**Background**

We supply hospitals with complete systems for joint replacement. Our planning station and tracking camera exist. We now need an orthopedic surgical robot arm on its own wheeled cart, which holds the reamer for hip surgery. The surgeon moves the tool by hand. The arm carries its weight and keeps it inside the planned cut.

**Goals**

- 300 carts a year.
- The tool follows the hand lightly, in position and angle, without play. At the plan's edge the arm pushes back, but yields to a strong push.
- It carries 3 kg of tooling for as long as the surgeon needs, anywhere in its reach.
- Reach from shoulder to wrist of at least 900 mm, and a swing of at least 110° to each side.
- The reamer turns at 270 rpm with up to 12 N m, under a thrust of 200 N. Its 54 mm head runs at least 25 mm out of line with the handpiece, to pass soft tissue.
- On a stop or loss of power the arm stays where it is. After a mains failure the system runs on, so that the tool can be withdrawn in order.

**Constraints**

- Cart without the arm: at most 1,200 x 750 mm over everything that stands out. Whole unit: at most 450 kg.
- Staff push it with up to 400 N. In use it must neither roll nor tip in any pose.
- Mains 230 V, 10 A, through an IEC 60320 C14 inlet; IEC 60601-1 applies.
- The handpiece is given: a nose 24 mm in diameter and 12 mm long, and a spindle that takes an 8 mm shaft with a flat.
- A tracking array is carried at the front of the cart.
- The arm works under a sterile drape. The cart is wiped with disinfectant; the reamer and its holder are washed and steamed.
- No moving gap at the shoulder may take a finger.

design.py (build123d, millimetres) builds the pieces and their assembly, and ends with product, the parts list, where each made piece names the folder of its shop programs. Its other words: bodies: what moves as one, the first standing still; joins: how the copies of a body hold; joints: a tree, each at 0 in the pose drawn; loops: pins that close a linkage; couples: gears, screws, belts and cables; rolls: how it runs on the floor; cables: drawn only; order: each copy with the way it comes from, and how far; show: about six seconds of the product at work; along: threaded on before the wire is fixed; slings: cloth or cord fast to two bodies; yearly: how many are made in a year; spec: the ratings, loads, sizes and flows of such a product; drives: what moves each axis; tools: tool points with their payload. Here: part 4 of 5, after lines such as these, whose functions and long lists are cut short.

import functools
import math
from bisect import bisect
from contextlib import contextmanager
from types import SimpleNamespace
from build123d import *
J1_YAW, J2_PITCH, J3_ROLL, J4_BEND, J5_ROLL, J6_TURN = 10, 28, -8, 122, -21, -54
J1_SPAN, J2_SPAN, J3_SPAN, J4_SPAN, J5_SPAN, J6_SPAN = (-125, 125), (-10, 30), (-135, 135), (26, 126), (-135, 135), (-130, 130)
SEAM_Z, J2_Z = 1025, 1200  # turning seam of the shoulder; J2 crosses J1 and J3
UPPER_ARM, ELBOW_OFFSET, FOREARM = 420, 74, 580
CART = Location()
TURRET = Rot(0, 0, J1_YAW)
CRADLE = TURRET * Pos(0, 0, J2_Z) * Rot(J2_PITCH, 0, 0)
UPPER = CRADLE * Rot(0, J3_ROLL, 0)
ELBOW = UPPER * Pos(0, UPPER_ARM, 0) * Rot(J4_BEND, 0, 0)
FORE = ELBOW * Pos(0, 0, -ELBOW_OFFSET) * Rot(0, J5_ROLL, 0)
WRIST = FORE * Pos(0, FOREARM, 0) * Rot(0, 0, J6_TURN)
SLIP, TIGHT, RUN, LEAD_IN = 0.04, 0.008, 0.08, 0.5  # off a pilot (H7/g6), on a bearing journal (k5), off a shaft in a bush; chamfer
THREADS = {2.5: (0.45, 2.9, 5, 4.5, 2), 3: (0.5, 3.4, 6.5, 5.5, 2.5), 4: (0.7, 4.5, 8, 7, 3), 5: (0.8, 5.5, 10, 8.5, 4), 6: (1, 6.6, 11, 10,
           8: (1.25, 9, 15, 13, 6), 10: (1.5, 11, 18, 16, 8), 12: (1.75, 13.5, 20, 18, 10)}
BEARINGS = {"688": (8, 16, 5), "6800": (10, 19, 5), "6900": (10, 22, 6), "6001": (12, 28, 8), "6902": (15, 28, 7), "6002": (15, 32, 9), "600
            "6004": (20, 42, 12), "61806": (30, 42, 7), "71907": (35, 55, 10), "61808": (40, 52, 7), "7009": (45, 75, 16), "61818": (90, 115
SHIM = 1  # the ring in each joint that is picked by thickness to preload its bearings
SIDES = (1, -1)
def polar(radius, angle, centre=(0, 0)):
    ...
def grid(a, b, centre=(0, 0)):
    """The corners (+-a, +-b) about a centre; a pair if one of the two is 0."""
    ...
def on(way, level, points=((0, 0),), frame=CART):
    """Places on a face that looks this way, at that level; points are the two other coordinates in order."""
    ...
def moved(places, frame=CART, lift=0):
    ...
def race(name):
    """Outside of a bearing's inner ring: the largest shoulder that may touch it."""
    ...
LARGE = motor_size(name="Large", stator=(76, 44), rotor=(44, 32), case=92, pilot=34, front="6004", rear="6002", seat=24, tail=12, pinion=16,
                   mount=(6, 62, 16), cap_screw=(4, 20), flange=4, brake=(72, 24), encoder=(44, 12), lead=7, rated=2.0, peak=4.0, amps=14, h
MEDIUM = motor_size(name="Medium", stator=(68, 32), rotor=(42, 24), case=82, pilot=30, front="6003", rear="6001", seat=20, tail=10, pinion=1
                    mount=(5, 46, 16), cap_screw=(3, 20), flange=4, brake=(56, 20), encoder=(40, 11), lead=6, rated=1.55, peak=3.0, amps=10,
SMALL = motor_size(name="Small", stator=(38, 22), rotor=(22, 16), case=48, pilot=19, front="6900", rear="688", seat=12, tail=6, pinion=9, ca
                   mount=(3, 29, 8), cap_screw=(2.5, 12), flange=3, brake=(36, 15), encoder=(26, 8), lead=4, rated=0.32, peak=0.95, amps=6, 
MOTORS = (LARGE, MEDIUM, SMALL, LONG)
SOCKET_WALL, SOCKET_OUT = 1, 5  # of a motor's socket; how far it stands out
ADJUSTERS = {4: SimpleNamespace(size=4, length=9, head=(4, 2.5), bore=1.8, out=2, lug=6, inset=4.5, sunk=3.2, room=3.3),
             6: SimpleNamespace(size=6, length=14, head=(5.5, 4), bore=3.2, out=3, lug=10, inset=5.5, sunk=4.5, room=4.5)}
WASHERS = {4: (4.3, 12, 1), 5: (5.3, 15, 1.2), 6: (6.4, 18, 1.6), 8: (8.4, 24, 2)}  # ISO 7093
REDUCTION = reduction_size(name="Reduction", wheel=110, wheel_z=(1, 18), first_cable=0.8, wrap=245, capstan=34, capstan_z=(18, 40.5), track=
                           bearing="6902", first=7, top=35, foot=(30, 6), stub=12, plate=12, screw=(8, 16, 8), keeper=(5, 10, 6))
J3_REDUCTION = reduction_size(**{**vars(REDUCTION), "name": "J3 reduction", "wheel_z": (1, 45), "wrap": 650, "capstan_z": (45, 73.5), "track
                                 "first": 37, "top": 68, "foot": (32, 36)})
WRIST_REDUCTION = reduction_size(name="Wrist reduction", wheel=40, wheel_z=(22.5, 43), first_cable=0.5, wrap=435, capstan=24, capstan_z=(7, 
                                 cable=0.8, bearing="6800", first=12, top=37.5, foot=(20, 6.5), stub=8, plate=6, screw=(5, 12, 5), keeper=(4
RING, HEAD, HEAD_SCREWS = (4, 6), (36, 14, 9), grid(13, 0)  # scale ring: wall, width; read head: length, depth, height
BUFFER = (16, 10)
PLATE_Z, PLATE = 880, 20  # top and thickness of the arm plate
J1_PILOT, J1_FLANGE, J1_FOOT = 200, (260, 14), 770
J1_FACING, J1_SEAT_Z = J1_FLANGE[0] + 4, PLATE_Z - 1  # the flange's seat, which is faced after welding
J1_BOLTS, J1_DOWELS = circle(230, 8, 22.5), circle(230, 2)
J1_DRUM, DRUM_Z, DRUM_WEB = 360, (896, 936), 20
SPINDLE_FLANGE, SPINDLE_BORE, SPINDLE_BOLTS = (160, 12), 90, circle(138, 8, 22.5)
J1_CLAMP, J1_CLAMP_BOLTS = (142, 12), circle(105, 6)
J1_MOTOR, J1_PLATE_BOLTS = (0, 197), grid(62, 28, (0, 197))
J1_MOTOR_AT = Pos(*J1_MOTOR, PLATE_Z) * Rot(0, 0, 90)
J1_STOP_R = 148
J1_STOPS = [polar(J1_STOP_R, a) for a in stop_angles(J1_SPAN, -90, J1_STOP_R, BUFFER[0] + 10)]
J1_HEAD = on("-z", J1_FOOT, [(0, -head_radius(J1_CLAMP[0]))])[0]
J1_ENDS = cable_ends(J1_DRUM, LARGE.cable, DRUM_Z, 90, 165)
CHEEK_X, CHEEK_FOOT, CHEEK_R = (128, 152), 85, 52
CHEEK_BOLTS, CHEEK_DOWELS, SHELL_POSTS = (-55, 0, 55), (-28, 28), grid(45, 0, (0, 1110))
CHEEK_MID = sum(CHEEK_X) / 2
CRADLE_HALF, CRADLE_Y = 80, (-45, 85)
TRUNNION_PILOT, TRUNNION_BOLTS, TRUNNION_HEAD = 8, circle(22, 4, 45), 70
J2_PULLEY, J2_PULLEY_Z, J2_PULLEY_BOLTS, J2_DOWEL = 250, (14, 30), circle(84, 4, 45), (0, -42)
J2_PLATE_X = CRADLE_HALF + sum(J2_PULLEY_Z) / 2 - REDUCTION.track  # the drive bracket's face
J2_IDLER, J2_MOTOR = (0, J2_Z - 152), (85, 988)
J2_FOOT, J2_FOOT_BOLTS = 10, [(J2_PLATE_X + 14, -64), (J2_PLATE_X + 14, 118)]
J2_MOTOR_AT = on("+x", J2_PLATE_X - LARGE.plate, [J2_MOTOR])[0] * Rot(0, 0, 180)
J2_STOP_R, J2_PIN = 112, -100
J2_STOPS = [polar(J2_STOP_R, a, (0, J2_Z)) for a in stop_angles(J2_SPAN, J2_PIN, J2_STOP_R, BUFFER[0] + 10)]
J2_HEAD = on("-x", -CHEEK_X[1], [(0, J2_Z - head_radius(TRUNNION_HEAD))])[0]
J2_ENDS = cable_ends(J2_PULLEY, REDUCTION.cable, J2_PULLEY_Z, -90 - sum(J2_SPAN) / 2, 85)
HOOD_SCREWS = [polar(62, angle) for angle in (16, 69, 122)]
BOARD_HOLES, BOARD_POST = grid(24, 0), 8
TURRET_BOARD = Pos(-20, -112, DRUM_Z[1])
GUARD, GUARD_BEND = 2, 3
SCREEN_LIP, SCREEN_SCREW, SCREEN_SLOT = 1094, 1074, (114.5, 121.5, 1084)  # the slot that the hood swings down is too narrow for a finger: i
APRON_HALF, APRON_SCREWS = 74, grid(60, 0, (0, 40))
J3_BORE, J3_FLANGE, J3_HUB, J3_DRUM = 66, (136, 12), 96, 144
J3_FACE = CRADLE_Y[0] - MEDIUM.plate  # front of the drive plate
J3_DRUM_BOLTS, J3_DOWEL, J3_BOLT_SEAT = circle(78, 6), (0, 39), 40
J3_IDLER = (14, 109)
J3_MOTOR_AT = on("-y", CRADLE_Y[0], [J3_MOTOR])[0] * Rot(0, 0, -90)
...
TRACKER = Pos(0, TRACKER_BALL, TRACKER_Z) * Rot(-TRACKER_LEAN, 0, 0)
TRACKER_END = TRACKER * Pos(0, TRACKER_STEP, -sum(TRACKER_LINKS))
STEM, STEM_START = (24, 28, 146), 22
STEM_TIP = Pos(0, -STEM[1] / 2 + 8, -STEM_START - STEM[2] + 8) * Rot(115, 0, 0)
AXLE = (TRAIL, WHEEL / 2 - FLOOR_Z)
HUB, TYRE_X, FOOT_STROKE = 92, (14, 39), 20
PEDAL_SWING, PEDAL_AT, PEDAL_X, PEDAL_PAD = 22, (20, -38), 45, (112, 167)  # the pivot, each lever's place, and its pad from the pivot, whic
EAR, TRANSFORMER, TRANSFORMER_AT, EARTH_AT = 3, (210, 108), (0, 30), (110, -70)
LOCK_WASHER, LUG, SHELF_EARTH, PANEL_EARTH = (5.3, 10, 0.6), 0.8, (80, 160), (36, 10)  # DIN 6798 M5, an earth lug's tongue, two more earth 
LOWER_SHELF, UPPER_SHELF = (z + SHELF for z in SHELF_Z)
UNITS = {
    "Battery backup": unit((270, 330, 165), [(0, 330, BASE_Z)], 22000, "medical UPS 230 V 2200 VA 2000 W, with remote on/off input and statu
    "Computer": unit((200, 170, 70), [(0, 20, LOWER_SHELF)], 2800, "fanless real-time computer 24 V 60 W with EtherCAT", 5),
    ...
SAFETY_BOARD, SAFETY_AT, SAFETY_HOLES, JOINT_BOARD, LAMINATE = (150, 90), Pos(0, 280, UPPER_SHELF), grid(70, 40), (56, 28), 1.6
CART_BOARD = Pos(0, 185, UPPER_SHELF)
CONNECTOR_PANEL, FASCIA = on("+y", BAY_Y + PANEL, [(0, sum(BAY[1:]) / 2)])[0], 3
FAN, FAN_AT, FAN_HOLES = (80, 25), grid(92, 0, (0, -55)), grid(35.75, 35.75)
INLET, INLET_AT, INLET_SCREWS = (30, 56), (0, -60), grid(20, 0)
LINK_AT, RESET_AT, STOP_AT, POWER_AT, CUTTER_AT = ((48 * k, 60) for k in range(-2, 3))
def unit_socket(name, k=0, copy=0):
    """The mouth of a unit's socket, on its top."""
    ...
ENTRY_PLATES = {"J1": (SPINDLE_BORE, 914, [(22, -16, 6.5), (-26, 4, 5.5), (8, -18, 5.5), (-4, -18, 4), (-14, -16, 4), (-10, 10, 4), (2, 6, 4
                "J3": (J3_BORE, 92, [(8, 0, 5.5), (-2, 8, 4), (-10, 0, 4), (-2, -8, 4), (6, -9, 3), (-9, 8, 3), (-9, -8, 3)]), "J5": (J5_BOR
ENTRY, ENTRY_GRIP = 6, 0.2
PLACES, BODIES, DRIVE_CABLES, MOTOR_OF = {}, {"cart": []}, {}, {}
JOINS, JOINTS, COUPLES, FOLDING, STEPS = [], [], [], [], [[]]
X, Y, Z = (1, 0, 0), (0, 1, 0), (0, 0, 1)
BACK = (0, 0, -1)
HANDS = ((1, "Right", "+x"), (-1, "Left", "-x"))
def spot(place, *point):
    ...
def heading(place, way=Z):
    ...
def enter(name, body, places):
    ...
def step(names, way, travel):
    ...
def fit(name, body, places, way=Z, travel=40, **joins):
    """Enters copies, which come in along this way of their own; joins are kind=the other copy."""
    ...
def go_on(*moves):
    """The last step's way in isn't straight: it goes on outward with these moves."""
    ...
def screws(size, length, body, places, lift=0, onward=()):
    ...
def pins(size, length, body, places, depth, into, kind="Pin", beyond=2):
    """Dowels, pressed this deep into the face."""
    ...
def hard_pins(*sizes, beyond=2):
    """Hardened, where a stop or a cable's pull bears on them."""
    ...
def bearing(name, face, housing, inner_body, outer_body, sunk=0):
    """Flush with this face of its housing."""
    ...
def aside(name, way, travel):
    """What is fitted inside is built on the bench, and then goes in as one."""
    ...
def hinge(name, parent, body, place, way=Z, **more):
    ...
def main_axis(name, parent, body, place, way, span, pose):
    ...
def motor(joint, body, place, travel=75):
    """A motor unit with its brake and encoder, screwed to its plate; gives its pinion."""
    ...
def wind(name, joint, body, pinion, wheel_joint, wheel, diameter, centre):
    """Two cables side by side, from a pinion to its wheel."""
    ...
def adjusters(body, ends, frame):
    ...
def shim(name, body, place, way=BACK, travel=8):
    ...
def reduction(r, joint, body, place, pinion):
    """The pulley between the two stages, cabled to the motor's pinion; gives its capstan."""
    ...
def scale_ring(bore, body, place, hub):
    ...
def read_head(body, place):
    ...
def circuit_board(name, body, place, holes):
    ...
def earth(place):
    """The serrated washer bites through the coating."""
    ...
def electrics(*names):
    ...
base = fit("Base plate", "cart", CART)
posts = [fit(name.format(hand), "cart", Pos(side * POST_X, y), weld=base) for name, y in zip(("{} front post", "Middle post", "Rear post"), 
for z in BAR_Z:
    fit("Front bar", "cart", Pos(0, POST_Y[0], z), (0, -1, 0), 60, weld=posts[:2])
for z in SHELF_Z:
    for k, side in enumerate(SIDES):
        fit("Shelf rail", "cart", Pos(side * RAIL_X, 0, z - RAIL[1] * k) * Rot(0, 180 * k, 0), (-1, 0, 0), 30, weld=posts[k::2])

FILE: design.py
braces = [fit("Shear panel", "cart", Pos(side * SHEAR_X, 0), (side, 0, 0), 30, weld=[base, *posts[k:4:2]]) for k, side in enumerate(SIDES)]
arm_plate = fit("Arm plate", "cart", CART, weld=posts[:4] + braces)
fit("Handle bar", "cart", CART, weld=posts[4:])
accessory_plate = fit("Accessory plate", "cart", CART, (0, -1, 0), weld=posts[:2])
fit("Tracker boss", "cart", on("-y", FRONT_Y - ACCESSORY, [(0, TRACKER_Z)]), weld=accessory_plate)
for side, out, back in ((1, "+x", "-x"), (-1, "-x", "+x")):
    fit("Ball post", "cart", on(out, side * (POST_X + POST / 2), [BALL_POST]), travel=20)
    fit("Screw M8x16", "cart", on(back, side * (POST_X + POST / 2 - POST_WALL), [BALL_POST]), travel=POST + 16)
    fit("Ball stud", "cart", on(out, side * INSIDE, [(y, SHELF_Z[0] - RAIL[1] / 2) for _, y in CATCHES]), travel=10)
WHEELS = []
for name, at in zip(("front left", "front right", "rear left", "rear right"), FRONT_CASTORS + REAR_CASTORS):
    place, wheel, swivels = Pos(*at, FLOOR_Z), f"{name} wheel", at in REAR_CASTORS
    kind, horn, axle_at = "Castor" if swivels else "Fixed castor", f"{name} swivel" if swivels else "cart", on("+x", 0, [AXLE], place)[0]
    tyres = enter(f"{kind} tyre", wheel, on("+z", TYRE_X[0], frame=axle_at) + on("-z", -TYRE_X[0], frame=axle_at))
    step((enter("Castor stem", "cart", place) if swivels else []) + enter(f"{kind} horn", horn, place) + enter(f"{kind} wheels", wheel, axle_at) + tyres, list(BACK), 30)
    if swivels:
        hinge(horn, "cart", horn, place * Pos(0, 0, -16))
    else:
        screws(8, 35, "cart", on("+z", BASE_PLATE, CASTOR_SCREWS, place))
    hinge(wheel, horn, wheel, axle_at)
    WHEELS.append([wheel, *tyres])
FOOT_AT = [Pos(x, y, FLOOR_Z) * Rot(0, 0, math.copysign(90, x)) for x, y in FEET]

for name, place in zip(("front left foot", "front right foot", "rear left foot", "rear right foot"), FOOT_AT):  # the last 8 mm of their stroke lift the wheels off the floor
    pair = enter("Foot cylinder", "cart", place) + enter("Foot piston", name, place)
    step(pair, list(BACK), 30)
    JOINTS.append({"name": name, "type": "slide", "on": "cart", "moves": name, "at": spot(place, 0, 0, -80), "axis": list(BACK), "range": [0, FOOT_STROKE], "holds_by": pair})
PUMP = Pos(*PUMP_AT, FLOOR_Z)
PEDALS = {"pedal": PUMP * Pos(-PEDAL_X, 0, 0), "release pedal": PUMP * Pos(PEDAL_X, 0, 0)}
step(enter("Foot pump", "cart", PUMP) + [copy for name, place in PEDALS.items() for copy in enter("Pedal", name, place)], list(BACK), 30)
screws(6, 20, "cart", on("-z", -8, PUMP_SCREWS, PUMP))
for name, place in PEDALS.items():
    hinge(name, "cart", name, on("-x", 0, [PEDAL_AT], place)[0], range=[0, PEDAL_SWING], holds_by=["Foot pump-1", *BODIES[name]])

# ---------------------------------------------------------------- electrics
fit("Isolation transformer", "cart", Pos(*TRANSFORMER_AT, BASE_Z), Y, 650)
screws(10, 120, "cart", on("+z", BASE_Z + TRANSFORMER[1] - 8, [TRANSFORMER_AT]))
screws(5, 10, "cart", earth(Pos(*EARTH_AT, BASE_Z)))
electrics("Battery backup")
with aside("lower rack", list(Y), 660):
    fit("Lower shelf", "cart", CART)
    electrics("Computer", "Motor supply", "Logic supply")
    screws(5, 8, "cart", earth(Pos(*SHELF_EARTH, LOWER_SHELF) * Rot(0, 0, 90)))
screws(6, 16, "cart", on("+z", LOWER_SHELF, SHELF_SCREWS))
with aside("upper rack", list(Y), 660):
    fit("Upper shelf", "cart", CART)
    electrics("Amplifier", "Cutter controller", "Contactor", "Fuse block", "Shunt regulator")
    circuit_board("Safety board", "cart", SAFETY_AT, SAFETY_HOLES)
    circuit_board("Joint board", "cart", CART_BOARD, BOARD_HOLES)
screws(6, 16, "cart", on("+z", UPPER_SHELF, SHELF_SCREWS))

# ---------------------------------------------------------------- J1
pins(8, 28, "cart", on("+z", J1_SEAT_Z, J1_DOWELS), 16, arm_plate)
with aside("J1 column", list(Z), 140):
    housing = fit("J1 housing", "cart", CART)
    rings = [bearing("71824", face, housing, "turret", "cart") for face in on("+z", PLATE_Z + J1_FLANGE[1]) + on("-z", J1_FOOT)]
    fit("J1 spindle", "turret", TURRET, travel=130, press=rings)
    with aside("J1 clamp ring", list(BACK), 10):
        hub = fit("J1 clamp ring", "turret", TURRET)
        shim("71824", "turret", on("-z", J1_FOOT, frame=TURRET))
    screws(6, 25, "turret", on("-z", J1_FOOT - J1_CLAMP[1], J1_CLAMP_BOLTS, TURRET))
    scale_ring(J1_CLAMP[0], "turret", on("-z", J1_FOOT - 2, frame=TURRET), hub)
    read_head("cart", J1_HEAD)
screws(10, 30, "cart", on("+z", PLATE_Z + J1_FLANGE[1], J1_BOLTS))
fit("Stop buffer", "cart", on("+z", PLATE_Z, J1_STOPS), travel=12)
with aside("J1 drive", list(Z), 130):
    fit("J1 motor plate", "cart", CART)
    j1_pinion = motor("J1", "cart", J1_MOTOR_AT)
screws(6, 16, "cart", on("+z", PLATE_Z + LARGE.plate - 6.5, J1_PLATE_BOLTS))
with aside("yoke", list(Z), 40):
    table = fit("Turntable", "turret", TURRET)
    adjusters("turret", J1_ENDS, TURRET)
    hard_pins(10, 50, "turret", on("-z", DRUM_Z[1] - DRUM_WEB, [(0, -J1_STOP_R)], TURRET), DRUM_WEB - 2, table)
    pins(6, 20, "turret", on("+z", DRUM_Z[1], [(s * CHEEK_MID, y) for s in SIDES for y in CHEEK_DOWELS], TURRET), 10, table)
    for side, name, out in ((1, "Right yoke cheek", "+x"), (-1, "Left yoke cheek", "-x")):
        cheek = fit(name, "turret", TURRET, travel=15)
        screws(8, 35, "turret", on("-z", DRUM_Z[1] - DRUM_WEB, [(side * CHEEK_MID, y) for y in CHEEK_BOLTS], TURRET))
        bearing("7009", on(out, side * CHEEK_X[1], [(0, J2_Z)], TURRET)[0], cheek, "cradle", "turret")
        pins(10, 100, "turret", on(out, side * CHEEK_X[1], SHELL_POSTS, TURRET), 15, cheek)
    fit("Stop buffer", "turret", on("-x", CHEEK_X[0], J2_STOPS, TURRET), travel=12)
    fit("J1 entry plate", "turret", TURRET, travel=30, press=table)
screws(8, 30, "turret", on("+z", DRUM_Z[1] - 10, SPINDLE_BOLTS, TURRET))
wind("J1 cable", "J1", "cart", j1_pinion, "J1", table, J1_DRUM, CART)
circuit_board("Joint board", "turret", TURRET * TURRET_BOARD, BOARD_HOLES)
main_axis("J1", "cart", "turret", Pos(0, 0, PLATE_Z - 50), Z, J1_SPAN, J1_YAW)

# ---------------------------------------------------------------- J2 and J3
with aside("J2 drive", list(Z), 330):
    fit("J2 drive bracket", "turret", TURRET)
    j2_capstan = reduction(REDUCTION, "J2", "turret", on("+x", J2_PLATE_X, [J2_IDLER], TURRET)[0], motor("J2", "turret", TURRET * J2_MOTOR_AT))
screws(6, 25, "turret", on("+z", DRUM_Z[1] + J2_FOOT, J2_FOOT_BOLTS, TURRET))
J2_PULLEY_AT, J3_DRUM_AT, J3_SPINDLE_AT = on("+x", CRADLE_HALF, frame=CRADLE)[0], on("-y", CRADLE_Y[0], frame=UPPER)[0], on("+y", 0, frame=UPPER)[0]
with aside("cradle", list(Z), 200):
    cradle = fit("Cradle", "cradle", CRADLE)
    rings = [bearing("61818", face, cradle, "upper arm", "cradle") for face in on("-y", CRADLE_Y[0], frame=CRADLE) + on("+y", CRADLE_Y[1], frame=CRADLE)]
    with aside("J3 spindle", heading(UPPER, Y), 145):
        j3_spindle = fit("J3 spindle", "upper arm", J3_SPINDLE_AT, press=rings)
        hard_pins(8, 28, "upper arm", moved(J3_PIN, J3_SPINDLE_AT), J3_PIN_DEPTH, j3_spindle)
        pins(6, 20, "upper arm", on("-z", CRADLE_Y[0] + 3, [J3_DOWEL], J3_SPINDLE_AT), 10, j3_spindle)
        fit("J3 entry plate", "upper arm", UPPER, Y, 12, press=j3_spindle)
    fit("Stop buffer", "cradle", on("+y", CRADLE_Y[1], J3_STOPS, CRADLE), travel=12)
    fit("Cradle apron", "cradle", CRADLE, BACK, 20)
    screws(5, 10, "cradle", on("-z", -CRADLE_HALF - GUARD, APRON_SCREWS, CRADLE))
    pins(6, 18, "cradle", on("-y", CRADLE_Y[0], J3_PLATE_DOWELS, CRADLE), 8, cradle)
    pins(10, 24, "cradle", on("+x", CRADLE_HALF, [J2_DOWEL], CRADLE), 13, cradle)
    circuit_board("Joint board", "cradle", CRADLE * CRADLE_BOARD, BOARD_HOLES)
    with aside("J3 drive", heading(CRADLE, (0, -1, 0)), 110):
        fit("J3 drive plate", "cradle", CRADLE)
        j3_capstan = reduction(J3_REDUCTION, "J3", "cradle", on("-y", J3_FACE, [J3_IDLER], CRADLE)[0], motor("J3", "cradle", CRADLE * J3_MOTOR_AT))
        read_head("cradle", CRADLE * J3_HEAD)
    screws(6, 16, "cradle", on("-y", J3_FACE + 6.5, J3_PLATE_BOLTS, CRADLE))
    with aside("J3 drum", heading(J3_DRUM_AT), 90):
        drum = fit("J3 drum", "upper arm", J3_DRUM_AT)
        scale_ring(J3_HUB, "upper arm", on("-z", MEDIUM.plate + 8, frame=J3_DRUM_AT), drum)
        shim("61818", "upper arm", J3_DRUM_AT)
        adjusters("upper arm", J3_ENDS, J3_DRUM_AT)
    fit("Screw M6x55", "upper arm", on("+z", J3_BOLT_SEAT, J3_DRUM_BOLTS, J3_DRUM_AT), travel=95)
    wind("J3 output cable", "J3", "cradle", j3_capstan, "J3", drum, J3_DRUM, CRADLE)
    with aside("J2 pulley", heading(J2_PULLEY_AT), 40):
        j2_pulley = fit("J2 pulley", "cradle", J2_PULLEY_AT)
        hard_pins(10, 32, "cradle", on("+z", J2_PULLEY_Z[1], [polar(J2_STOP_R, J2_PIN)], J2_PULLEY_AT), J2_PULLEY_Z[1] - J2_PULLEY_Z[0], j2_pulley)
        adjusters("cradle", J2_ENDS, J2_PULLEY_AT)
    screws(8, 30, "cradle", on("+z", J2_PULLEY_Z[1] - 10, J2_PULLEY_BOLTS, J2_PULLEY_AT))
for k, (side, out) in enumerate(zip(SIDES, ("+x", "-x"))):
    place = on(out, side * (CRADLE_HALF - TRUNNION_PILOT), frame=CRADLE)[0]
    with aside(f"trunnion {out}", heading(place), 85):
        trunnion = fit("Trunnion", "cradle", place, press=f"Bearing 7009 inner-{k + 1}")
        shim("7009", "cradle", on(out, side * CHEEK_X[1], frame=CRADLE), travel=85)
    screws(6, 40, "cradle", on("+z", 30, TRUNNION_BOLTS, place))
scale_ring(TRUNNION_HEAD, "cradle", on("-x", -CHEEK_X[1] - 2, frame=CRADLE), trunnion)
read_head("turret", TURRET * J2_HEAD)
wind("J2 output cable", "J2", "turret", j2_capstan, "J2", j2_pulley, J2_PULLEY, CRADLE)
fit("Weight post", "cradle", on("-y", J3_FACE, WEIGHT_BOLTS, CRADLE), travel=20)
for k in range(WEIGHTS):
    fit("Counterweight" if k < WEIGHTS - 1 else "Front counterweight", "cradle", on("-y", WEIGHT_Y - k * WEIGHT, frame=CRADLE), travel=20)
screws(10, 160, "cradle", on("-y", WEIGHT_Y - WEIGHTS * WEIGHT + WEIGHT_SINK, WEIGHT_BOLTS, CRADLE))
main_axis("J2", "turret", "cradle", CRADLE, X, J2_SPAN, J2_PITCH)
main_axis("J3", "cradle", "upper arm", CRADLE, Y, J3_SPAN, J3_ROLL)

# ---------------------------------------------------------------- upper arm, elbow, forearm and wrist
pins(6, 20, "upper arm", on("+y", ROOT_Y, ROOT_DOWELS, UPPER), J3_FLANGE[1], j3_spindle)
with aside("upper arm", heading(UPPER, Y), 30):
    upper_arm = fit("Upper arm", "upper arm", UPPER)
    j4_rings = [bearing("71907", on(out, x, [(UPPER_ARM, 0)], UPPER)[0], upper_arm, "elbow", "upper arm") for out, x in zip(("-x", "+x"), BEAM_X)]
    j4_capstan = reduction(REDUCTION, "J4", "upper arm", on("+x", BEAM_X[1], [J4_IDLER], UPPER)[0], motor("J4", "upper arm", UPPER * J4_MOTOR_AT, 90))
    circuit_board("Joint board", "upper arm", UPPER * UPPER_BOARD, BOARD_HOLES)
    read_head("upper arm", UPPER * J4_HEAD)
screws(8, 25, "upper arm", on("+y", ROOT_Y + ROOT_THICK, ROOT_BOLTS, UPPER))
J5_SPINDLE_AT, J5_CLAMP_AT, J6_PULLEY_AT, J4_PULLEY_AT = on("+y", 0, frame=FORE)[0], on("-y", J5_Y[0], frame=FORE)[0], on("-z", 0, frame=WRIST)[0], on("+x", FORK_X[1], frame=ELBOW)[0]
with aside("elbow", heading(ELBOW, BACK), 90):
    elbow = fit("Elbow body", "elbow", ELBOW)
    j5_rings = [bearing("61808", on(out, y, [J5_AXIS], ELBOW)[0], elbow, "forearm", "elbow") for out, y in zip(("-y", "+y"), J5_Y)]
    pins(6, 24, "elbow", on("+x", FORK_X[1], [J4_DOWEL], ELBOW), FORK_X[1] - FORK_X[0], elbow)
    pins(6, 28, "elbow", [on(out, side * FORK_X[1], [ELBOW_PEG], ELBOW)[0] for side, _, out in HANDS], 10, elbow)
    J5_CAPSTAN_AT = ELBOW * J5_IDLER_AT
    with aside("J5 drive", [[38 * c for c in heading(ELBOW, (0, -1, 0))], [70 * c for c in heading(ELBOW, BACK)]], 0):
        plate = fit("J5 motor plate", "elbow", ELBOW)
        pins(4, 12, "elbow", on("+y", J5_PLATE_Y, J5_PLATE_DOWELS, ELBOW), SMALL.plate, plate)
        j5_pinion = motor("J5", "elbow", ELBOW * J5_MOTOR_AT)
        rear = bearing("6800", J5_CAPSTAN_AT, plate, "J5 reduction", "elbow")
        with aside("J5 capstan", heading(J5_CAPSTAN_AT), 50):
            j5_shaft = fit("J5 capstan shaft", "J5 reduction", J5_CAPSTAN_AT, press=rear)
            pins(3, 10, "J5 reduction", on("-z", J5_COLLAR, [J5_WHEEL_PIN], J5_CAPSTAN_AT), 4, j5_shaft)
            j5_wheel = fit("J5 wheel", "J5 reduction", J5_CAPSTAN_AT, BACK, 45, press=j5_shaft)
            adjusters("J5 reduction", J5_WHEEL_ENDS, J5_CAPSTAN_AT)
        wind("J5 motor cable", "J5", "elbow", j5_pinion, "J5 reduction", j5_wheel, J5_WHEEL, J5_CAPSTAN_AT)
    screws(4, 20, "elbow", on("+y", BLOCK_Y, J5_PLATE_BOLTS, ELBOW))
    JOINS.append([j5_shaft, bearing("6804", on("+y", J5_SEAT_Y, [J5_IDLER], ELBOW)[0], elbow, "J5 reduction", "elbow", 26), "press"])
    hinge("J5 reduction", "elbow", "J5 reduction", J5_CAPSTAN_AT * Pos(0, 0, sum(J5_WHEEL_Z) / 2))
    circuit_board("Joint board", "elbow", ELBOW * ELBOW_BOARD, BOARD_HOLES)
    with aside("forearm", heading(FORE, Y), 130):
        forearm = fit("Forearm", "forearm", FORE)
        wrist_bearing = lambda out, z: bearing("61806", on(out, z, [(0, FOREARM)], FORE)[0], forearm, "wrist", "forearm")
        first = wrist_bearing("+z", FORE_TOP)
        hard_pins(5, 14, "forearm", on("+z", FORE_TOP, J6_STOPS, FORE), 11, forearm)
        fit("Forearm lid", "forearm", FORE, travel=10, glue=forearm)
        screws(3, 8, "forearm", on("+z", FORE_TOP, LID_SCREWS, FORE))
        with aside("wrist flange", heading(WRIST), 40):
            flange = fit("Wrist flange", "wrist", WRIST, press=first)  # a tube backs the inner ring through the empty second seat
            pins(4, 16, "wrist", on("-z", 2, [J6_DOWEL], WRIST), 7, flange)
            pins(5, 10, "wrist", on("+z", FLANGE_Z[1], [FLANGE_DOWEL], WRIST), FLANGE_Z[1] - FLANGE_Z[0], flange)
        JOINS.append([flange, wrist_bearing("-z", 0), "press"])
        read_head("forearm", FORE * J6_HEAD)
        with aside("J6 pulley", heading(J6_PULLEY_AT), 20):
            j6_pulley = fit("J6 pulley", "wrist", J6_PULLEY_AT)
            scale_ring(SCALE_HUB, "wrist", on("-z", J6_PULLEY_Z[0], frame=J6_PULLEY_AT), j6_pulley)
            shim("61806", "wrist", J6_PULLEY_AT)
            adjusters("wrist", J6_ENDS, J6_PULLEY_AT)
        screws(4, 20, "wrist", on("+z", J6_BOLT_SEAT, J6_BOLTS, J6_PULLEY_AT))
        j6_capstan = reduction(WRIST_REDUCTION, "J6", "forearm", on("-z", 0, [J6_IDLER], FORE)[0], motor("J6", "forearm", FORE * J6_MOTOR_AT))
        wind("J6 output cable", "J6", "forearm", j6_capstan, "J6", j6_pulley, J6_PULLEY, WRIST)
        circuit_board("Joint board", "forearm", FORE * FORE_BOARD, BOARD_HOLES)
        with aside("J5 spindle", heading(J5_SPINDLE_AT, BACK), 20):
            j5_spindle = fit("J5 spindle", "forearm", J5_SPINDLE_AT, press=j5_rings)
            pins(4, 12, "forearm", on("+z", FORE_ROOT_Y, FORE_DOWELS, J5_SPINDLE_AT), 6, j5_spindle)
            hard_pins(5, 18, "forearm", on("-z", J5_Y[1] + 2, [J5_STOP], J5_SPINDLE_AT), 12, j5_spindle)
            adjusters("forearm", J5_ENDS, J5_SPINDLE_AT)
            fit("J5 entry plate", "forearm", FORE, Y, 16, press=j5_spindle)
        fit("Screw M5x16", "forearm", on("-z", FORE_ROOT_Y - 6.5, FORE_BOLTS, J5_SPINDLE_AT), travel=28)
    with aside("J5 clamp ring", heading(J5_CLAMP_AT), 10):
        hub = fit("J5 clamp ring", "forearm", J5_CLAMP_AT)
        shim("61808", "forearm", J5_CLAMP_AT)
    screws(3, 16, "forearm", on("+z", J5_CLAMP, J5_CLAMP_BOLTS, J5_CLAMP_AT))
    scale_ring(SCALE_HUB, "forearm", J5_CLAMP_AT * Pos(0, 0, 1.5), hub)
    read_head("elbow", ELBOW * J5_HEAD)
    j5_capstan = SimpleNamespace(joint="J5 reduction", copy=j5_shaft, place=J5_CAPSTAN_AT * Pos(0, 0, J5_ROW.middle), row=J5_ROW)
    wind("J5 output cable", "J5", "elbow", j5_capstan, "J5", j5_spindle, J5_DRUM, FORE)
with aside("elbow shaft", heading(ELBOW, (-1, 0, 0)), 100):
    hub = fit("Elbow shaft", "elbow", on("+x", 0, frame=ELBOW), press=[*j4_rings, elbow])
    fit(f"Scale ring {SCALE_HUB}", "elbow", on("-x", BEAM_X[0] - 2, frame=ELBOW), BACK, 80, glue=hub)
    shim("71907", "elbow", on("-x", BEAM_X[0], frame=ELBOW), travel=70)
fit("Stop buffer", "upper arm", moved(J4_STOP, UPPER), travel=28)
with aside("J4 pulley", heading(J4_PULLEY_AT), 30):
    j4_pulley = fit("J4 pulley", "elbow", J4_PULLEY_AT)
    adjusters("elbow", J4_ENDS, J4_PULLEY_AT)
screws(6, 25, "elbow", on("+x", ELBOW_FEET[1] - 7, J4_PULLEY_BOLTS, ELBOW))
screws(5, 35, "elbow", on("+x", ELBOW_FEET[1] - 6, J4_SHAFT_BOLTS, ELBOW))
wind("J4 output cable", "J4", "upper arm", j4_capstan, "J4", j4_pulley, J4_PULLEY, ELBOW)
main_axis("J4", "upper arm", "elbow", ELBOW, X, J4_SPAN, J4_BEND)
main_axis("J5", "elbow", "forearm", FORE * Pos(0, sum(J5_Y) / 2, 0), Y, J5_SPAN, J5_ROLL)
main_axis("J6", "forearm", "wrist", WRIST * Pos(0, 0, FORE_TOP / 2), Z, J6_SPAN, J6_TURN)

# ---------------------------------------------------------------- covers of the arm
for side, hand, out in HANDS:
    with aside(f"{hand.lower()} upper arm cover", heading(UPPER, (side, 0, 0)), 100):
        upper_cover = fit(f"{hand} upper arm cover", "upper arm", UPPER)
        bellows = [fit(f"{hand} {name} bellows", "upper arm", UPPER * Pos(0, UPPER_ARM, 0), (-side, 0, 0), 85, glue=upper_cover) for name in ("inner", "outer")]
    screws(4, 10, "upper arm", on(out, BEAM_X[side > 0] + side * COVER, UPPER_COVER_SCREWS, UPPER))
    fit(f"{hand} elbow cover", "elbow", ELBOW, (side, 0, 0), 100, glue=bellows)
    FOLDING += [[copy, "upper arm", "elbow"] for copy in bellows]
    fit("Elbow cap", "elbow", on(out, side * ELBOW_HALF, frame=ELBOW), travel=10)
    fit(f"Slotted screw M5x{(20, 35)[side < 0]}", "elbow", on(out, side * (ELBOW_HALF + ELBOW_CAP[1]), frame=ELBOW), travel=40)
    fit(f"{hand} forearm cover", "forearm", FORE, (side, 0, 0), 90)
    screws(3, 8, "forearm", [on(out, side * (foot + COVER), [at], FORE)[0] for at, foot in zip(FORE_COVER_SCREWS, FORE_FEET)])
fit("Tapping screw", "elbow", on("-x", -COVER, HANDLE_SCREWS, ELBOW), travel=40)

# ---------------------------------------------------------------- cabinet
for side, _, out in HANDS:
    with aside(f"socket {out}", [0, -1, 0], 20):
        fit("Accessory socket", "cart", Pos(side * SOCKET_AT[0], FRONT_Y - ACCESSORY - SOCKET[0] / 2 + 2, SOCKET_AT[1] - 14))
        fit("Calibration ball", "cart", PLACES["Accessory socket"][-1] * Pos(0, 0, SOCKET[1]), travel=12)
    screws(6, 20, "cart", on("+y", FRONT_Y, [(side * SOCKET_AT[0], SOCKET_AT[1])]))


def hang(name, way, travel, *blocks, onward=()):
    """A panel with the blocks that are glued into it, in a fixture that stands for the frame: (name, places, length of their screws). The lower side blocks snap onto ball studs."""
    with aside(name.lower(), way, travel):
        sheet = fit(name, "cart", CART)
        for block, places, _ in blocks:
            fit(block, "cart", places, (-1, 0, 0), 20, glue=sheet)
            for k, place in enumerate(places if block == "Lower side block" else [], len(PLACES.get("Catch socket", [])) + 1):
                fit("Catch socket", "cart", on("+x", 0, [(0, BLOCK[1] / 2)], place), BACK, CATCH[1] + 2, glue=f"{block}-{k}", snap=f"Ball stud-{k}")
    for _, places, length in blocks:
        if length:
            fit("Washer 6", "cart", moved(places, lift=BLOCK[1]), travel=length + 4)
            go_on(*onward)
            screws(6, length, "cart", places, BLOCK[1] + WASHERS[6][2], onward)


hang("Front skirt", [0, -1, 0], 120, ("Front skirt block", FRONT_SKIRT_BLOCKS, 25))
hang("Lower front panel", [0, -1, 0], 180, ("Lower front block", LOWER_FRONT_BLOCKS, 25), onward=[[0, 0, 100], [0, -250, 0]])
hang("Front shield", [0, -1, 0], 320, ("Shield block", SHIELD_BLOCKS, 25), onward=[[0, 130, 0], [400, 0, 0]])
for side, hand, out in HANDS:
    hang(f"{hand} skirt", [side, 0, 0], 150, ("Skirt block", side_blocks(SKIRT_BLOCKS, BASE_Z, side), 25), onward=[[0, 0, 100], [side * 200, 0, 0]])
    hang(f"{hand} side panel", [side, 0, 0], 200, ("Lower side block", catch_blocks(side), 0), ("Upper side block", side_blocks(SIDE_BLOCKS, PLATE_Z, side), 25))
    fit("Calibration ball", "cart", on(out, side * (POST_X + POST / 2 + BALL_POST_BAR[1]), [BALL_POST]), travel=12)
hang("Deck", [[0, 0, 30], [0, 700, 0]], 0, ("Front deck block", [deck_block_place(0)], 0), ("Rear deck block", [deck_block_place(1)], 0))
screws(6, 35, "cart", on("-z", PLATE_Z - PLATE, DECK_BLOCKS[:1]))
screws(6, 25, "cart", on("-z", REAR_TOP, DECK_BLOCKS[1:]))
fit("Push handle", "cart", CART, travel=110)
screws(8, 25, "cart", on("-z", REAR_TOP, HANDLE_FEET))
hang("Rear skirt", list(Y), 120, ("Rear skirt block", REAR_SKIRT_BLOCKS, 25), onward=[[0, 0, 110], [0, 200, 0]])
fit("Rear panel", "cart", CART, Y, 120)
with aside("connector panel", list(Y), 80):
    fit("Connector panel", "cart", CONNECTOR_PANEL)
    fit("Mains inlet", "cart", CONNECTOR_PANEL * Pos(*INLET_AT), travel=55)
    screws(3, 6, "cart", on("+z", FASCIA + 3, INLET_SCREWS, CONNECTOR_PANEL * Pos(*INLET_AT)))
    for name, at in (("Stop button", STOP_AT), ("Reset button", RESET_AT), ("Power switch", POWER_AT), ("Network socket", LINK_AT), ("Panel socket", CUTTER_AT)):
        fit(name, "cart", CONNECTOR_PANEL * Pos(*at), travel=50)
        fit("Panel nut", "cart", on("-z", 0, [at], CONNECTOR_PANEL), travel=45)
    fit("Fan", "cart", on("+z", 0, FAN_AT, CONNECTOR_PANEL), BACK, 20)
    screws(5, 12, "cart", on("+z", FASCIA, [PANEL_EARTH], CONNECTOR_PANEL))
    fit("Nut M5", "cart", earth(on("-z", 0, [PANEL_EARTH], CONNECTOR_PANEL)[0] * Rot(0, 0, 180)), travel=10)
    screws(4, 12, "cart", [p for at in FAN_AT for p in on("+z", FASCIA, FAN_HOLES, CONNECTOR_PANEL * Pos(*at))])
screws(5, 16, "cart", on("+y", BAY_Y + PANEL + FASCIA, BAY_SCREWS))
fit("Shoulder screen", "turret", TURRET, Y, 60)
screws(5, 10, "turret", on("+y", CHEEK_FOOT + GUARD, grid(CHEEK_MID, 0, (0, SCREEN_SCREW)), TURRET))
for side, hand, out in HANDS:
    fit(f"{hand} hood", "cradle", HOOD, (side, 0, 0), 1.5)
    go_on([365 * c for c in heading(CRADLE)])
    screws(4, 10, "cradle", on(out, side * (HOOD_FEET[side] + COVER), HOOD_SCREWS, CRADLE))

for side, hand, _ in HANDS:
    fit(f"{hand} shoulder shell", "turret", TURRET, (side, 0, 0), 280)
fit("Tapping screw", "turret", on("+x", COVER, LATCHES, TURRET), travel=30)
for at, turn in zip(KNOBS, KNOB_TURNS):
    stud = fit("Knob stud", "cart", on("-y", FRONT_Y - ACCESSORY, [at]), travel=130)
    fit("Knob", "cart", on("-y", KNOB_Y + KNOB[1], [at])[0] * Rot(0, 0, turn), travel=12)

# ---------------------------------------------------------------- tracker arm
TRACKER_HINGE = on("-y", 0, [(0, -TRACKER_LINKS[0])], TRACKER)[0]
step(enter("Tracker base", "cart", on("-y", RECESS_Y, [(0, TRACKER_Z)])) + enter("Tracker upper link", "tracker upper link", TRACKER) + enter("Tracker knob", "tracker upper link", TRACKER_HINGE * Pos(0, 0, 34) * Rot(0, 0, 90))
     + enter("Tracker lower link", "tracker lower link", TRACKER_END), [0, -1, 0], 80)
with aside("tracker stem", heading(TRACKER_END, BACK), 20):
    stem = fit("Tracker stem", "tracker lower link", TRACKER_END)
    fit("Tracker tip", "tracker lower link", TRACKER_END * STEM_TIP, travel=20, press=stem)
hinge("tracker lift", "cart", "tracker upper link", TRACKER, (-1, 0, 0), range=[0, TRACKER_SPANS[0]], holds_by=["Tracker base-1", "Tracker upper link-1"])
hinge("tracker fold", "tracker upper link", "tracker lower link", TRACKER_HINGE * Pos(0, 0, -TRACKER_STEP / 2), BACK, range=[0, TRACKER_SPANS[1]], after={"tracker lift": TRACKER_SPANS[0]},
      holds_by=["Tracker upper link-1", "Tracker lower link-1"])

# ---------------------------------------------------------------- hip tool
with aside("end effector", heading(WRIST), 20):
    mount = fit("Tool mount", "wrist", WRIST)
    bracket = fit("Tool bracket", "wrist", WRIST, travel=10, weld=mount)
    tool_sleeve = fit("Tool sleeve", "wrist", TOOL, Y, 10, weld=bracket)
    pins(INDEX, 8, "wrist", on("-z", SLEEVE_Z[0], [(0, INDEX_R)], TOOL), 5, tool_sleeve, "Stainless pin")
fit("Stainless screw M8x16", "wrist", on("+z", MOUNT_Z - 2.5, frame=WRIST), travel=20)
go_on([150 * c for c in heading(WRIST, Y)])
FIRST_BEND, SECOND_BEND = TOOL * KNEE_AT, TOOL * NOSE_AT


def bush(name, tube, frame, middle, way, travel):
    place = frame * Pos(0, 0, middle)
    with aside(f"{name.lower()} {len(PLACES.get(name, [])) + 1}", heading(place, way), travel):
        fit("Bush liner" if name == "Drive bush" else "Thrust liner", "wrist", place, travel=BUSH + 2, press=fit(name, "wrist", place, press=tube))
    pins(2, 4, "wrist", on("-y", 0.1 - TUBE / 2, [(0, middle)], frame), 4, tube, "Stainless pin")


def universal_joint(near, cross, far):
    """(body, place) of its three parts, which come in along the near yoke's rod."""
    step([copy for name, part in (("Joint yoke", near), ("Joint cross", cross), ("Joint yoke", far)) for copy in enter(name, *part)], heading(near[1], BACK), 25)


def cross_pin(body, yoke):
    pins(3, 12, body, on("+x", 6, [(0, YOKE_PIN)], PLACES["Joint yoke"][yoke - 1]), 12, f"Joint yoke-{yoke}", "Stainless hard pin", 6)


with aside("reamer handle", heading(TOOL), 130):  # the tubes are welded by laser, which leaves the bushes cool
    tube = fit("Handle tube", "wrist", TOOL * Pos(0, 0, TUBE_START))
    for middle, way in zip(BUSHES["tube"], (BACK, Z)):
        bush("Drive bush", tube, TOOL * Pos(0, 0, TUBE_START), middle, way, 36)
    fit("Input rod", "input rod", TOOL * Pos(0, 0, ROD_START), travel=270)
    universal_joint(("input rod", on("-z", KNEE_Z, frame=TOOL)[0]), ("first cross", FIRST_BEND), ("middle rod", FIRST_BEND * Rot(0, 0, 90)))
    cross_pin("input rod", 1)
    fit("Middle rod", "middle rod", FIRST_BEND * Pos(0, 0, YOKE_REACH - YOKE_BORE), travel=15)
    cross_pin("middle rod", 2)
    with aside("knee", heading(FIRST_BEND), 75):
        knee = fit("Handle knee", "wrist", FIRST_BEND, weld=tube)
        bush("Drive bush", knee, FIRST_BEND, *BUSHES["knee"], Z, 45)
    universal_joint(("middle rod", on("-z", KNEE, frame=FIRST_BEND)[0] * Rot(0, 0, 90)), ("second cross", FIRST_BEND * Pos(0, 0, KNEE)), ("basket", SECOND_BEND))
    cross_pin("middle rod", 3)
    nose = fit("Handle nose", "wrist", SECOND_BEND, travel=25, weld=knee)
    bush("Thrust bush", nose, SECOND_BEND, *BUSHES["nose"], Z, BUSH + 2)
    with aside("basket driver", heading(SECOND_BEND), 27):
        fit("Bayonet pin", "basket", moved(BAYONET_PINS, SECOND_BEND), travel=8, press=fit("Basket driver", "basket", SECOND_BEND))
    cross_pin("basket", 4)
fit("Handle collar", "wrist", TOOL, BACK, 30)
fit("Stainless set screw M5x10", "wrist", TOOL * COLLAR_SCREWS[1] * Pos(0, 0, 10 - (COLLAR - TUBE) / 2), travel=14)
fit("Stainless set screw M5x6", "wrist", TOOL * SLEEVE_SCREW * Pos(0, 0, 6 - (SLEEVE - TUBE) / 2), travel=10)
step(enter("Handpiece", "wrist", TOOL) + enter("Handpiece spindle", "input rod", TOOL) + enter("Strain relief", "wrist", TOOL), heading(TOOL, BACK), 30)
fit("Stainless set screw M6x10", "wrist", TOOL * COLLAR_SCREWS[0] * Pos(0, 0, 10 - (COLLAR - HANDPIECE_NOSE[0] + SLIP) / 2), travel=12)
with aside("basket", heading(SECOND_BEND), 20):
    fit("Reamer basket", "basket", SECOND_BEND * Pos(0, 0, BASKET_Z))
    fit("Basket crossbar", "basket", SECOND_BEND * Pos(0, 0, BASKET_Z + BAR_LIFT), BACK, 10, weld="Reamer basket-1")
STEPS[-1][-1]["turn"] = {"at": spot(SECOND_BEND), "axis": heading(SECOND_BEND), "angle": BAYONET_TWIST}
fit("Ball plunger", "basket", SECOND_BEND * Pos(PLUNGER_R, 0, BASKET_Z + BAR_LIFT), BACK, 9)
hinge("reamer", "wrist", "input rod", TOOL)
hinge("first cross", "input rod", "first cross", FIRST_BEND, X)
hinge("middle rod", "first cross", "middle rod", FIRST_BEND, Y)
hinge("second cross", "middle rod", "second cross", FIRST_BEND * Pos(0, 0, KNEE), Y)
hinge("basket", "second cross", "basket", SECOND_BEND, X)
STEPS[0][0] = {"put": [base]}

# ================================================================ materials, and what is bought
ALU, STEEL, STAINLESS = "aluminium 6061-T6", "mild steel S235", "stainless steel 304"
WHITE, GREY, DARK, BRIGHT = "#e9e9ec plastic", "#98a0ad plastic", "#33353a paint", "polished stainless steel"
MADE = [
    (ALU, "aluminium", "Large motor housing, Medium motor housing, Small motor housing, Long motor housing, Large motor cap, Medium motor cap, Small motor cap, "
                       "J1 housing, J1 motor plate, Turntable, Right yoke cheek, Left yoke cheek, J2 drive bracket, J2 pulley, Cradle, J3 drive plate, J3 drum, Upper arm, J4 pulley, Elbow body, "
                       "J5 motor plate, Forearm, Forearm lid, J6 pulley, Connector panel, Knob, Tracker stem"),
    ("aluminium 7075-T6", "aluminium", "Reduction pulley, J3 reduction pulley, Wrist reduction pulley, J5 wheel, J3 spindle, J5 spindle, J5 clamp ring"),
    ("aluminium 5052-H32", "black anodised aluminium", "Shoulder screen, Cradle apron"),
    (ALU, DARK, "Push handle"),
    (ALU, "#e9e9ec paint", "Elbow cap"),
    ("stainless steel 420", "steel", "J1 pinion shaft, J2 pinion shaft, J3 pinion shaft, J4 pinion shaft, J5 pinion shaft, J6 pinion shaft, J5 capstan shaft, Input rod, Middle rod, Basket driver, Bayonet pin"),
    ("stainless steel 420", BRIGHT, "Reamer basket, Basket crossbar"),
    ("stainless steel 303", "steel", "Elbow shaft, Drive bush, Thrust bush"),
    ("steel C45", "blackened steel", "Reduction axle, J3 reduction axle, Wrist reduction axle, J1 spindle, J1 clamp ring, Trunnion, Weight post"),
    (STEEL, DARK, "Base plate, Shear panel, Right front post, Left front post, Middle post, Rear post, Front bar, Shelf rail, Arm plate, Handle bar, Accessory plate, Tracker boss, "
                  "Counterweight, Front counterweight"),
    (STEEL, "zinc steel", "Lower shelf, Upper shelf"),
    (STAINLESS, "blackened steel", "Wrist flange"),
    (STAINLESS, BRIGHT, "Tool mount, Tool bracket, Tool sleeve, Handle collar, Handle tube, Handle knee, Handle nose, "
                        "Knob stud, Calibration ball, Ball post, Accessory socket, Tracker tip"),
    ("ABS", WHITE, "Right side panel, Left side panel, Lower front panel, Rear panel, Skirt block, Lower side block, Upper side block, Front skirt block, Rear skirt block, Lower front block, Shield block, "
                   "Front deck block, Rear deck block"),
    ("ABS", GREY, "Front shield, Deck, Right skirt, Left skirt, Front skirt, Rear skirt"),
    ("PC-ABS", GREY, "Right shoulder shell, Left shoulder shell"),
    ("PC-ABS", WHITE, "Right hood, Left hood, Right upper arm cover, Left upper arm cover, Right elbow cover, Left elbow cover, Right forearm cover, Left forearm cover"),
    ("rubber EPDM", "#8d8b90 rubber", "Right inner bellows, Left inner bellows, Right outer bellows, Left outer bellows"),
    ("FR4", "green", "Safety board, Joint board"),
]
PIECES = {name: {"folder": name.lower().replace(" ", "_"), "material": material, "finish": finish} for material, finish, names in MADE for name in names.split(", ")}


def thread(size, start, end, male=False, pitch=None):
    return {"male": male, "d": size, "pitch": pitch or THREADS[size][0], "from": list(start), "to": list(end)}


def buy(name, bought, finish, grams, material="steel", *threads, **more):
    PIECES[name] = {"bought": bought, "finish": finish, "material": material, "grams": grams, **({"threads": list(threads)} if threads else {}), **more}


STANDARD = {"Screw": "ISO4762", "Button screw": "ISO7380", "Set screw": "ISO4026", "Pin": "ISO2338", "Nut": "ISO4032"}
PIECES.update({name: {"bought": f"{STANDARD[kind]} {size}"} for name in PLACES for kind, _, size in [name.rpartition(" ")] if kind in STANDARD})
STAINLESS_GRADES = {"Stainless screw": ("ISO4762", "A4"), "Stainless set screw": ("ISO4026", "A4"), "Stainless pin": ("ISO2338", "A4")}  # all of the tool is washed and steamed
HARD_PINS = {"Hard pin": ("", "hardened steel 100Cr6"), "Stainless hard pin": (" C1, stainless", "stainless steel 420")}
for name in PLACES:
    kind, _, size = name.rpartition(" ")
    if kind in STAINLESS_GRADES:
        PIECES[name] = {"bought": f" {size} ".join(STAINLESS_GRADES[kind]), "material": "stainless steel 316"}
    elif kind in HARD_PINS:
        (diameter, length), (grade, material) = map(int, size.split("x")), HARD_PINS[kind]
        buy(name, f"hardened dowel ISO 8734{grade}, {diameter} m6 x {length}", "steel", round(0.0062 * diameter * diameter * length, 1), material)
    elif kind == "Slotted screw":
        length = int(size.split("x")[1])
        buy(name, f"slotted pan head screw ISO 1580 {size}", "steel", round(1.5 + 0.12 * length, 1), "steel", thread(5, (0, 0, 0), (0, 0, -length), True))
buy("Bush liner", f"plain bush of bearing-grade PEEK, {ROD} x {LINER} x {BUSH}, for steam", "#b9a98c plastic", 0.4, "PEEK")
buy("Thrust liner", f"flanged bush of bearing-grade PEEK, {ROD} x {LINER} x {BUSH + LINER_FLANGE[1]}, flange {LINER_FLANGE[0]}, for steam", "#b9a98c plastic", 0.6, "PEEK")
buy("Ball plunger", "stainless spring plunger M4 x 6 with ball and locking patch", "steel", 0.4, STAINLESS, thread(4, (0, 0, -0.1), (0, 0, -6.1), True))
for size, (bore, outside, thickness) in WASHERS.items():
    buy(f"Washer {size}", f"large washer ISO 7093 M{size}", "steel", round(0.0062 * (outside * outside - bore * bore) * thickness, 1))
PIECES["Tapping screw"] = {"bought": "TAPPING 2.9x9.5"}
for name, (bore, outside, width) in BEARINGS.items():
    for part, (a, b) in (("inner", (bore, race(name))), ("outer", (race(name), outside))):
        if bore <= 20:
            PIECES[f"Bearing {name} {part}"] = {"bought": f"BEARING {name}"}
        else:
            buy(f"Bearing {name} {part}", f"{'angular-contact' if name[0] == '7' else 'thin-section'} ball bearing {name}, {bore} x {outside} x {width}", "steel", round(0.0045 * (b * b - a * a) * width))
for m in MOTORS:
    rating = f"frameless brushless motor {m.stator[0]} x {m.stator[1]}, 48 V, {m.rated} N m rated, {m.peak} N m at {m.amps} A"
    buy(f"{m.name} stator", rating, "copper", m.grams[0])
    buy(f"{m.name} rotor", rating, "steel", m.grams[1])
for m in (LARGE, MEDIUM, SMALL):
    brake, encoder = m.grams[2:]
    buy(f"{m.name} motor socket", f"keyed motor socket, 4 poles, for a {m.lead + 2 * SOCKET_WALL} mm hole", "black plastic", 2, "PBT")
    for part, grams, holes in (("brake", brake, m.encoder_holes), ("brake hub", m.tail - 2, [])):
        buy(f"{m.name} {part}", f"power-off brake {m.holds} N m, 24 V {round(m.brake[0] / 6)} W", "blackened steel", grams, "steel", *(thread(2.5, (*at, m.brake_z), (*at, m.brake_z + 6)) for at in holes))
    for part, grams in (("encoder", encoder - 3), ("code disc", 3)):
        buy(f"{m.name} {part}", f"absolute optical kit encoder {m.encoder[0]} mm, 5 V, 17 bit, BiSS-C", "black plastic", grams, "aluminium")
for name, (wheel, pinion, distance, cable) in DRIVE_CABLES.items():
    buy(name, f"tungsten drive cable {cable} mm with one stop sleeve swaged on and one to crimp, for {name}", "steel", round(0.008 * cable * cable * (2 * distance + 2 * wheel), 1), flexible=True)
for bore in (J1_CLAMP[0], J3_HUB, TRUNNION_HEAD, SCALE_HUB):
    buy(f"Scale ring {bore}", f"encoder scale ring {bore} x {bore + 2 * RING[0]}, with index", "steel", round(0.59 * (bore + RING[0])))
buy("Read head", "optical encoder read head 5 V", "black plastic", 9, "aluminium")
buy("Stop buffer", f"urethane buffer {BUFFER[0]} x {BUFFER[1]} on a steel core, with M8 stud", "black rubber", 12, "rubber", thread(8, (0, 0, 0), (0, 0, -10), True))
for size, a in ADJUSTERS.items():
    buy(f"Cable adjuster M{size}", f"hollow cable adjusting screw M{size} x {a.length}, {a.head[0]} across flats, with locking patch", "steel", round(0.1 * size * size - 0.6, 1), "steel", thread(size, (0, 0, 0), (0, 0, -a.length), True))
for name in ("71824", "7009", "61818", "71907", "61808", "61806"):
    bore, outside = BEARINGS[name][0], int(race(name))
    buy(f"Shim {bore}", f"ground shim ring {bore} x {outside} x {SHIM}, picked in steps of 0.01 to the measured stack", "steel", round(0.0062 * (outside * outside - bore * bore) * SHIM, 1))
for joint, (bore, _, cables) in ENTRY_PLATES.items():
    buy(f"{joint} entry plate", f"split rubber cable grommet {bore} mm, for {len(cables)} cables", "black rubber", round(0.001 * ENTRY * bore * bore), "rubber")
buy("Board spacer", f"nylon spacer 3.2 x 6 x {BOARD_POST}", "white plastic", 0.2, "PA6")
CASTORS = {"Castor": f"twin-wheel medical castor {WHEEL} mm, swivelling, M12 stem, 150 kg", "Fixed castor": f"twin-wheel medical castor {WHEEL} mm, fixed, with flange, 150 kg"}
buy("Castor stem", CASTORS["Castor"], "steel", 65, "steel", thread(12, (0, 0, 0), (0, 0, STUD), True))
buy("Castor horn", CASTORS["Castor"], WHITE, 260, "PA6")
buy("Fixed castor horn", CASTORS["Fixed castor"], "#e9e9ec paint", 520, "aluminium", *(thread(8, (*at, 0), (*at, -12)) for at in CASTOR_SCREWS))
for kind, castor in CASTORS.items():
    buy(f"{kind} wheels", castor, WHITE, 380, "PA6")
    buy(f"{kind} tyre", castor, "#17171a plastic", 120, "polyurethane")
FOOT = f"single-acting hydraulic lift cylinder with sprung return and foot, 28 mm bore, {FOOT_STROKE} mm stroke, held by a check valve in the pump"
buy("Foot cylinder", FOOT, "blackened steel", 700, "steel", thread(12, (0, 0, 0), (0, 0, STUD), True))
buy("Foot piston", FOOT, "blackened steel", 340)
for name, grams in (("Foot pump", 2800), ("Pedal", 400)):
    buy(name, "hydraulic foot pump with tank, sprung pump and release pedals, and four outlets whose check valves the release pedal opens", "blackened steel", grams)
buy("Ball stud", f"ball stud {CATCH_BALL} mm with M5 thread, for a panel catch", "steel", 5, "steel", thread(5, (0, 0, 0), (0, 0, -8), True))
buy("Catch socket", f"rubber catch socket {CATCH[0]} x {CATCH[1]} for a {CATCH_BALL} mm ball stud", "black rubber", 1, "rubber EPDM")
TRACKER_ARM = "articulated arm 500 mm with central clamp, ball joints M10 and M8"
buy("Tracker base", TRACKER_ARM, BRIGHT, 270, STAINLESS, thread(10, (0, 0, 0), (0, 0, -22), True))
buy("Tracker upper link", TRACKER_ARM, "satin stainless steel", 900, STAINLESS)
buy("Tracker lower link", TRACKER_ARM, "satin stainless steel", 700, STAINLESS, thread(8, (0, 0, -STEM_START), (0, 0, -STEM_START - 12), True))
buy("Tracker knob", TRACKER_ARM, "#101012 plastic", 70, "PA6")
for name, grams in (("Joint yoke", 12), ("Joint cross", 2)):
    buy(name, f"universal joint DIN 808, {ROD} x {YOKE} x {2 * YOKE_REACH}, hardened stainless", "steel", grams, STAINLESS)
HANDPIECE = "surgical reaming handpiece with gear motor, 48 V 250 W, 270 rpm"
buy("Handpiece", HANDPIECE, "satin stainless steel", 1350, "aluminium")
buy("Handpiece spindle", HANDPIECE, "steel", 17)
buy("Strain relief", HANDPIECE, "black rubber", 9, "silicone")
for name, u in UNITS.items():
    buy(name, u.bought, "#55585e paint", u.grams)
buy("Isolation transformer", "medical toroidal isolation transformer 230 V 2200 VA with thermal fuse and inrush limiter", "black plastic", 19000)
buy("Mains inlet", "IEC C14 inlet module 230 V 10 A with switch, two fuses and filter", "black plastic", 110, "PA6")
BARREL = thread(22, (0, 0, FASCIA), (0, 0, -12), True, 1)
buy("Stop button", "emergency stop button 22 mm, two NC contacts, 24 V", "#c0281e plastic", 60, "PA6", BARREL)
buy("Reset button", "flush push button 22 mm, one NO contact, 24 V", "#2a5db0 plastic", 40, "PA6", BARREL)
buy("Power switch", "rotary on/off switch 22 mm, one contact, 24 V", "black plastic", 45, "PA6", BARREL)
buy("Panel socket", "keyed push-pull panel socket 22 mm, 12 poles", "steel", 45, "brass", BARREL)
buy("Network socket", "isolating RJ45 panel coupler 22 mm", "black plastic", 20, "PA6", BARREL)
buy("Panel nut", "panel nut M22 x 1", "steel", 9, "brass", thread(22, (0, 0, 0), (0, 0, 5), False, 1))
buy("Lock washer", "serrated lock washer DIN 6798 M5", "steel", 0.3)
buy("Earth lug", "crimp ring lug M5 for the earth wire", "steel", 1.5, "copper")
buy("Fan", "fan 80 x 25, 24 V 2 W", "black plastic", 85, "PBT", *(thread(4, (*at, 0), (*at, -10)) for at in FAN_HOLES))
PIECES["Knob"]["threads"] = [thread(6, (0, 0, 0), (0, 0, 10))]
PIECES["Knob stud"]["threads"] = [thread(8, (0, 0, -2), (0, 0, -ACCESSORY), True), thread(6, (0, 0, KNOB_STUD + 2), (0, 0, KNOB_STUD + 9), True)]
PIECES["Accessory plate"]["threads"] = [thread(8, (x, FRONT_Y - ACCESSORY, z), (x, FRONT_Y, z)) for x, z in KNOBS]
PIECES["Calibration ball"]["threads"] = [thread(8, (0, 0, -2.5), (0, 0, -12), True)]
PIECES["Ball post"]["threads"] = [thread(8, (0, 0, BALL_POST_BAR[1]), (0, 0, BALL_POST_BAR[1] - 16))]
PIECES["Accessory socket"]["threads"] = [thread(8, (0, 0, SOCKET[1]), (0, 0, SOCKET[1] - 14))]

# ================================================================ wiring, all
FRAMES = {"cart": CART, "turret": TURRET, "cradle": CRADLE, "upper arm": UPPER, "elbow": ELBOW, "forearm": FORE, "wrist": WRIST}
C, T, K, U, E, F, W = FRAMES
JOINT_BOARDS = {"J1": (C, CART_BOARD), "J2": (T, TURRET_BOARD), "J3": (K, CRADLE_BOARD), "J4": (U, UPPER_BOARD), "J5": (E, ELBOW_BOARD), "J6": (F, FORE_BOARD)}
READ_HEADS = {"J1": (J1_HEAD, X), "J2": (J2_HEAD, X), "J3": (J3_HEAD, (-1, 0, 0)), "J4": (J4_HEAD, (0, -1, 0)), "J5": (J5_HEAD, (-1, 0, 0)), "J6": (J6_HEAD, (0, -1, 0))}
JOINT_PLUGS = {"bus in": (-10, 8.5), "bus out": (10, 8.5), "scale": (1, -8.5), "brake": (14, -8.5)}
SAFETY_PLUGS = {"supply": (-50, 34), "stop": (-24, 34), "coil 1": (2, 34), "coil 2": (22, 34), "fans": (46, 34), "reset": (-52, -34), "bus A": (-30, -34), "bus B": (0, -34), "link": (36, -34)}
POWER, SIGNAL, MAINS, EARTH, RED, BLACK = (f"{colour} rubber" for colour in ("orange", "grey", "black", "green", "red", "black"))


def terminal(body, place, point, way):
    return [body, spot(place, *point), heading(place, way)]


def on_motor(joint, part):
    motor = MOTOR_OF[joint]
    m = motor.size
    point = {"stator": (m.case / 2 + SOCKET_OUT - 2, 0, m.lead_z), "brake": (m.brake[0] / 2 + 3, 0, m.brake_z + 5), "encoder": (m.encoder[0] / 2 + 3, 0, m.end_z + 3.5)}[part]
    return terminal(motor.body, motor.place, point, X)


def on_head(joint):
    (place, way), body = READ_HEADS[joint], JOINT_BOARDS[joint][0]
    return terminal(body, FRAMES[body] * place, (way[0] * HEAD[0] / 2, way[1] * HEAD[1] / 2, HEAD[2] / 2), way)


def on_board(joint, plug):
    body, place = JOINT_BOARDS[joint]
    return terminal(body, FRAMES[body] * place, (*JOINT_PLUGS[plug], BOARD_POST + LAMINATE + 1), Z)


def on_safety(plug, aside=0):
    return terminal(C, SAFETY_AT * Pos(aside, 0, 0), (*SAFETY_PLUGS[plug], BOARD_POST + LAMINATE + 1), Z)


def on_unit(name, socket, copy=0, aside=0):
    return terminal(C, Pos(unit_socket(name, socket, copy)), (aside, 0, 0), Z)


def on_panel(at, level, aside=0):
    return terminal(C, CONNECTOR_PANEL * Pos(aside, 0, 0), (*at, level), BACK)


def on_lug(copy):
    return terminal(C, PLACES["Earth lug"][copy], (-20, 0, 2.5), (-1, 0, 0))


def on_cart(point, way):
    return terminal(C, CART, point, way)


def lead(diameter, finish, start, end, *way):
    """A cable from one terminal to another; its way is given in the frame of the link that holds it there."""
    points = [Vector(start[1]), *(Vector(spot(FRAMES[body], *point)) for body, *point in way), Vector(end[1])]
    along = [((b - a).normalized() + (c - b).normalized()).normalized() for a, b, c in zip(points, points[1:], points[2:])]
    middle = [[body, [round(c, 2) for c in point], [round(c, 3) for c in d]] for (body, *_), point, d in zip(way, points[1:], along)]
    return {"d": diameter, "finish": finish, "through": [start, *middle, [end[0], end[1], [-c for c in end[2]]]]}


def phase_wire(joint, aside):
    """One of the three phases, from a stator's winding to the back of its socket."""
    motor = MOTOR_OF[joint]
    m = motor.size
    start, end = Vector(m.stator[0] / 2 - 2, aside, m.stator_z), Vector(m.stator[0] / 2 + 1, aside, m.lead_z)
    way = (end - start).normalized()
    return lead(1.8, POWER, terminal(motor.body, motor.place, start, way), terminal(motor.body, motor.place, end, -way))


CABLES = [
    # motor cables
    lead(6.5, POWER, on_unit("Amplifier", 0, 5), on_motor("J1", "stator"), (C, 100, 60, 690), (C, 85, 220, 740), (C, 45, 291, 790), (C, 9, 285, 813), (C, 0, 250, 816)),

    lead(6.5, POWER, on_unit("Amplifier", 0, 4), on_motor("J2", "stator"), (C, 45, 5, 690), (C, 22, -16, 745), (T, 22, -16, 902), (T, 22, -16, 914), (T, 22, -16, 926), (T, 16, -13, 969), (T, 2, 4, 987),
         (T, -3, 32, 988)),
    lead(5.5, POWER, on_unit("Amplifier", 0, 0), on_motor("J3", "stator"), (C, -68, 12, 689), (C, -25, 4, 745), (T, -26, 4, 902), (T, -26, 4, 914), (T, -26, 4, 926), (T, -39, -16, 980),
         (T, -85, -72, 1005), (T, -104, -74, 1075), (T, -100, -68, 1145), (K, -95, -57, 25), (K, -95, -46, 77), (K, -84, -9, 85), (K, -54, 3, 86)),
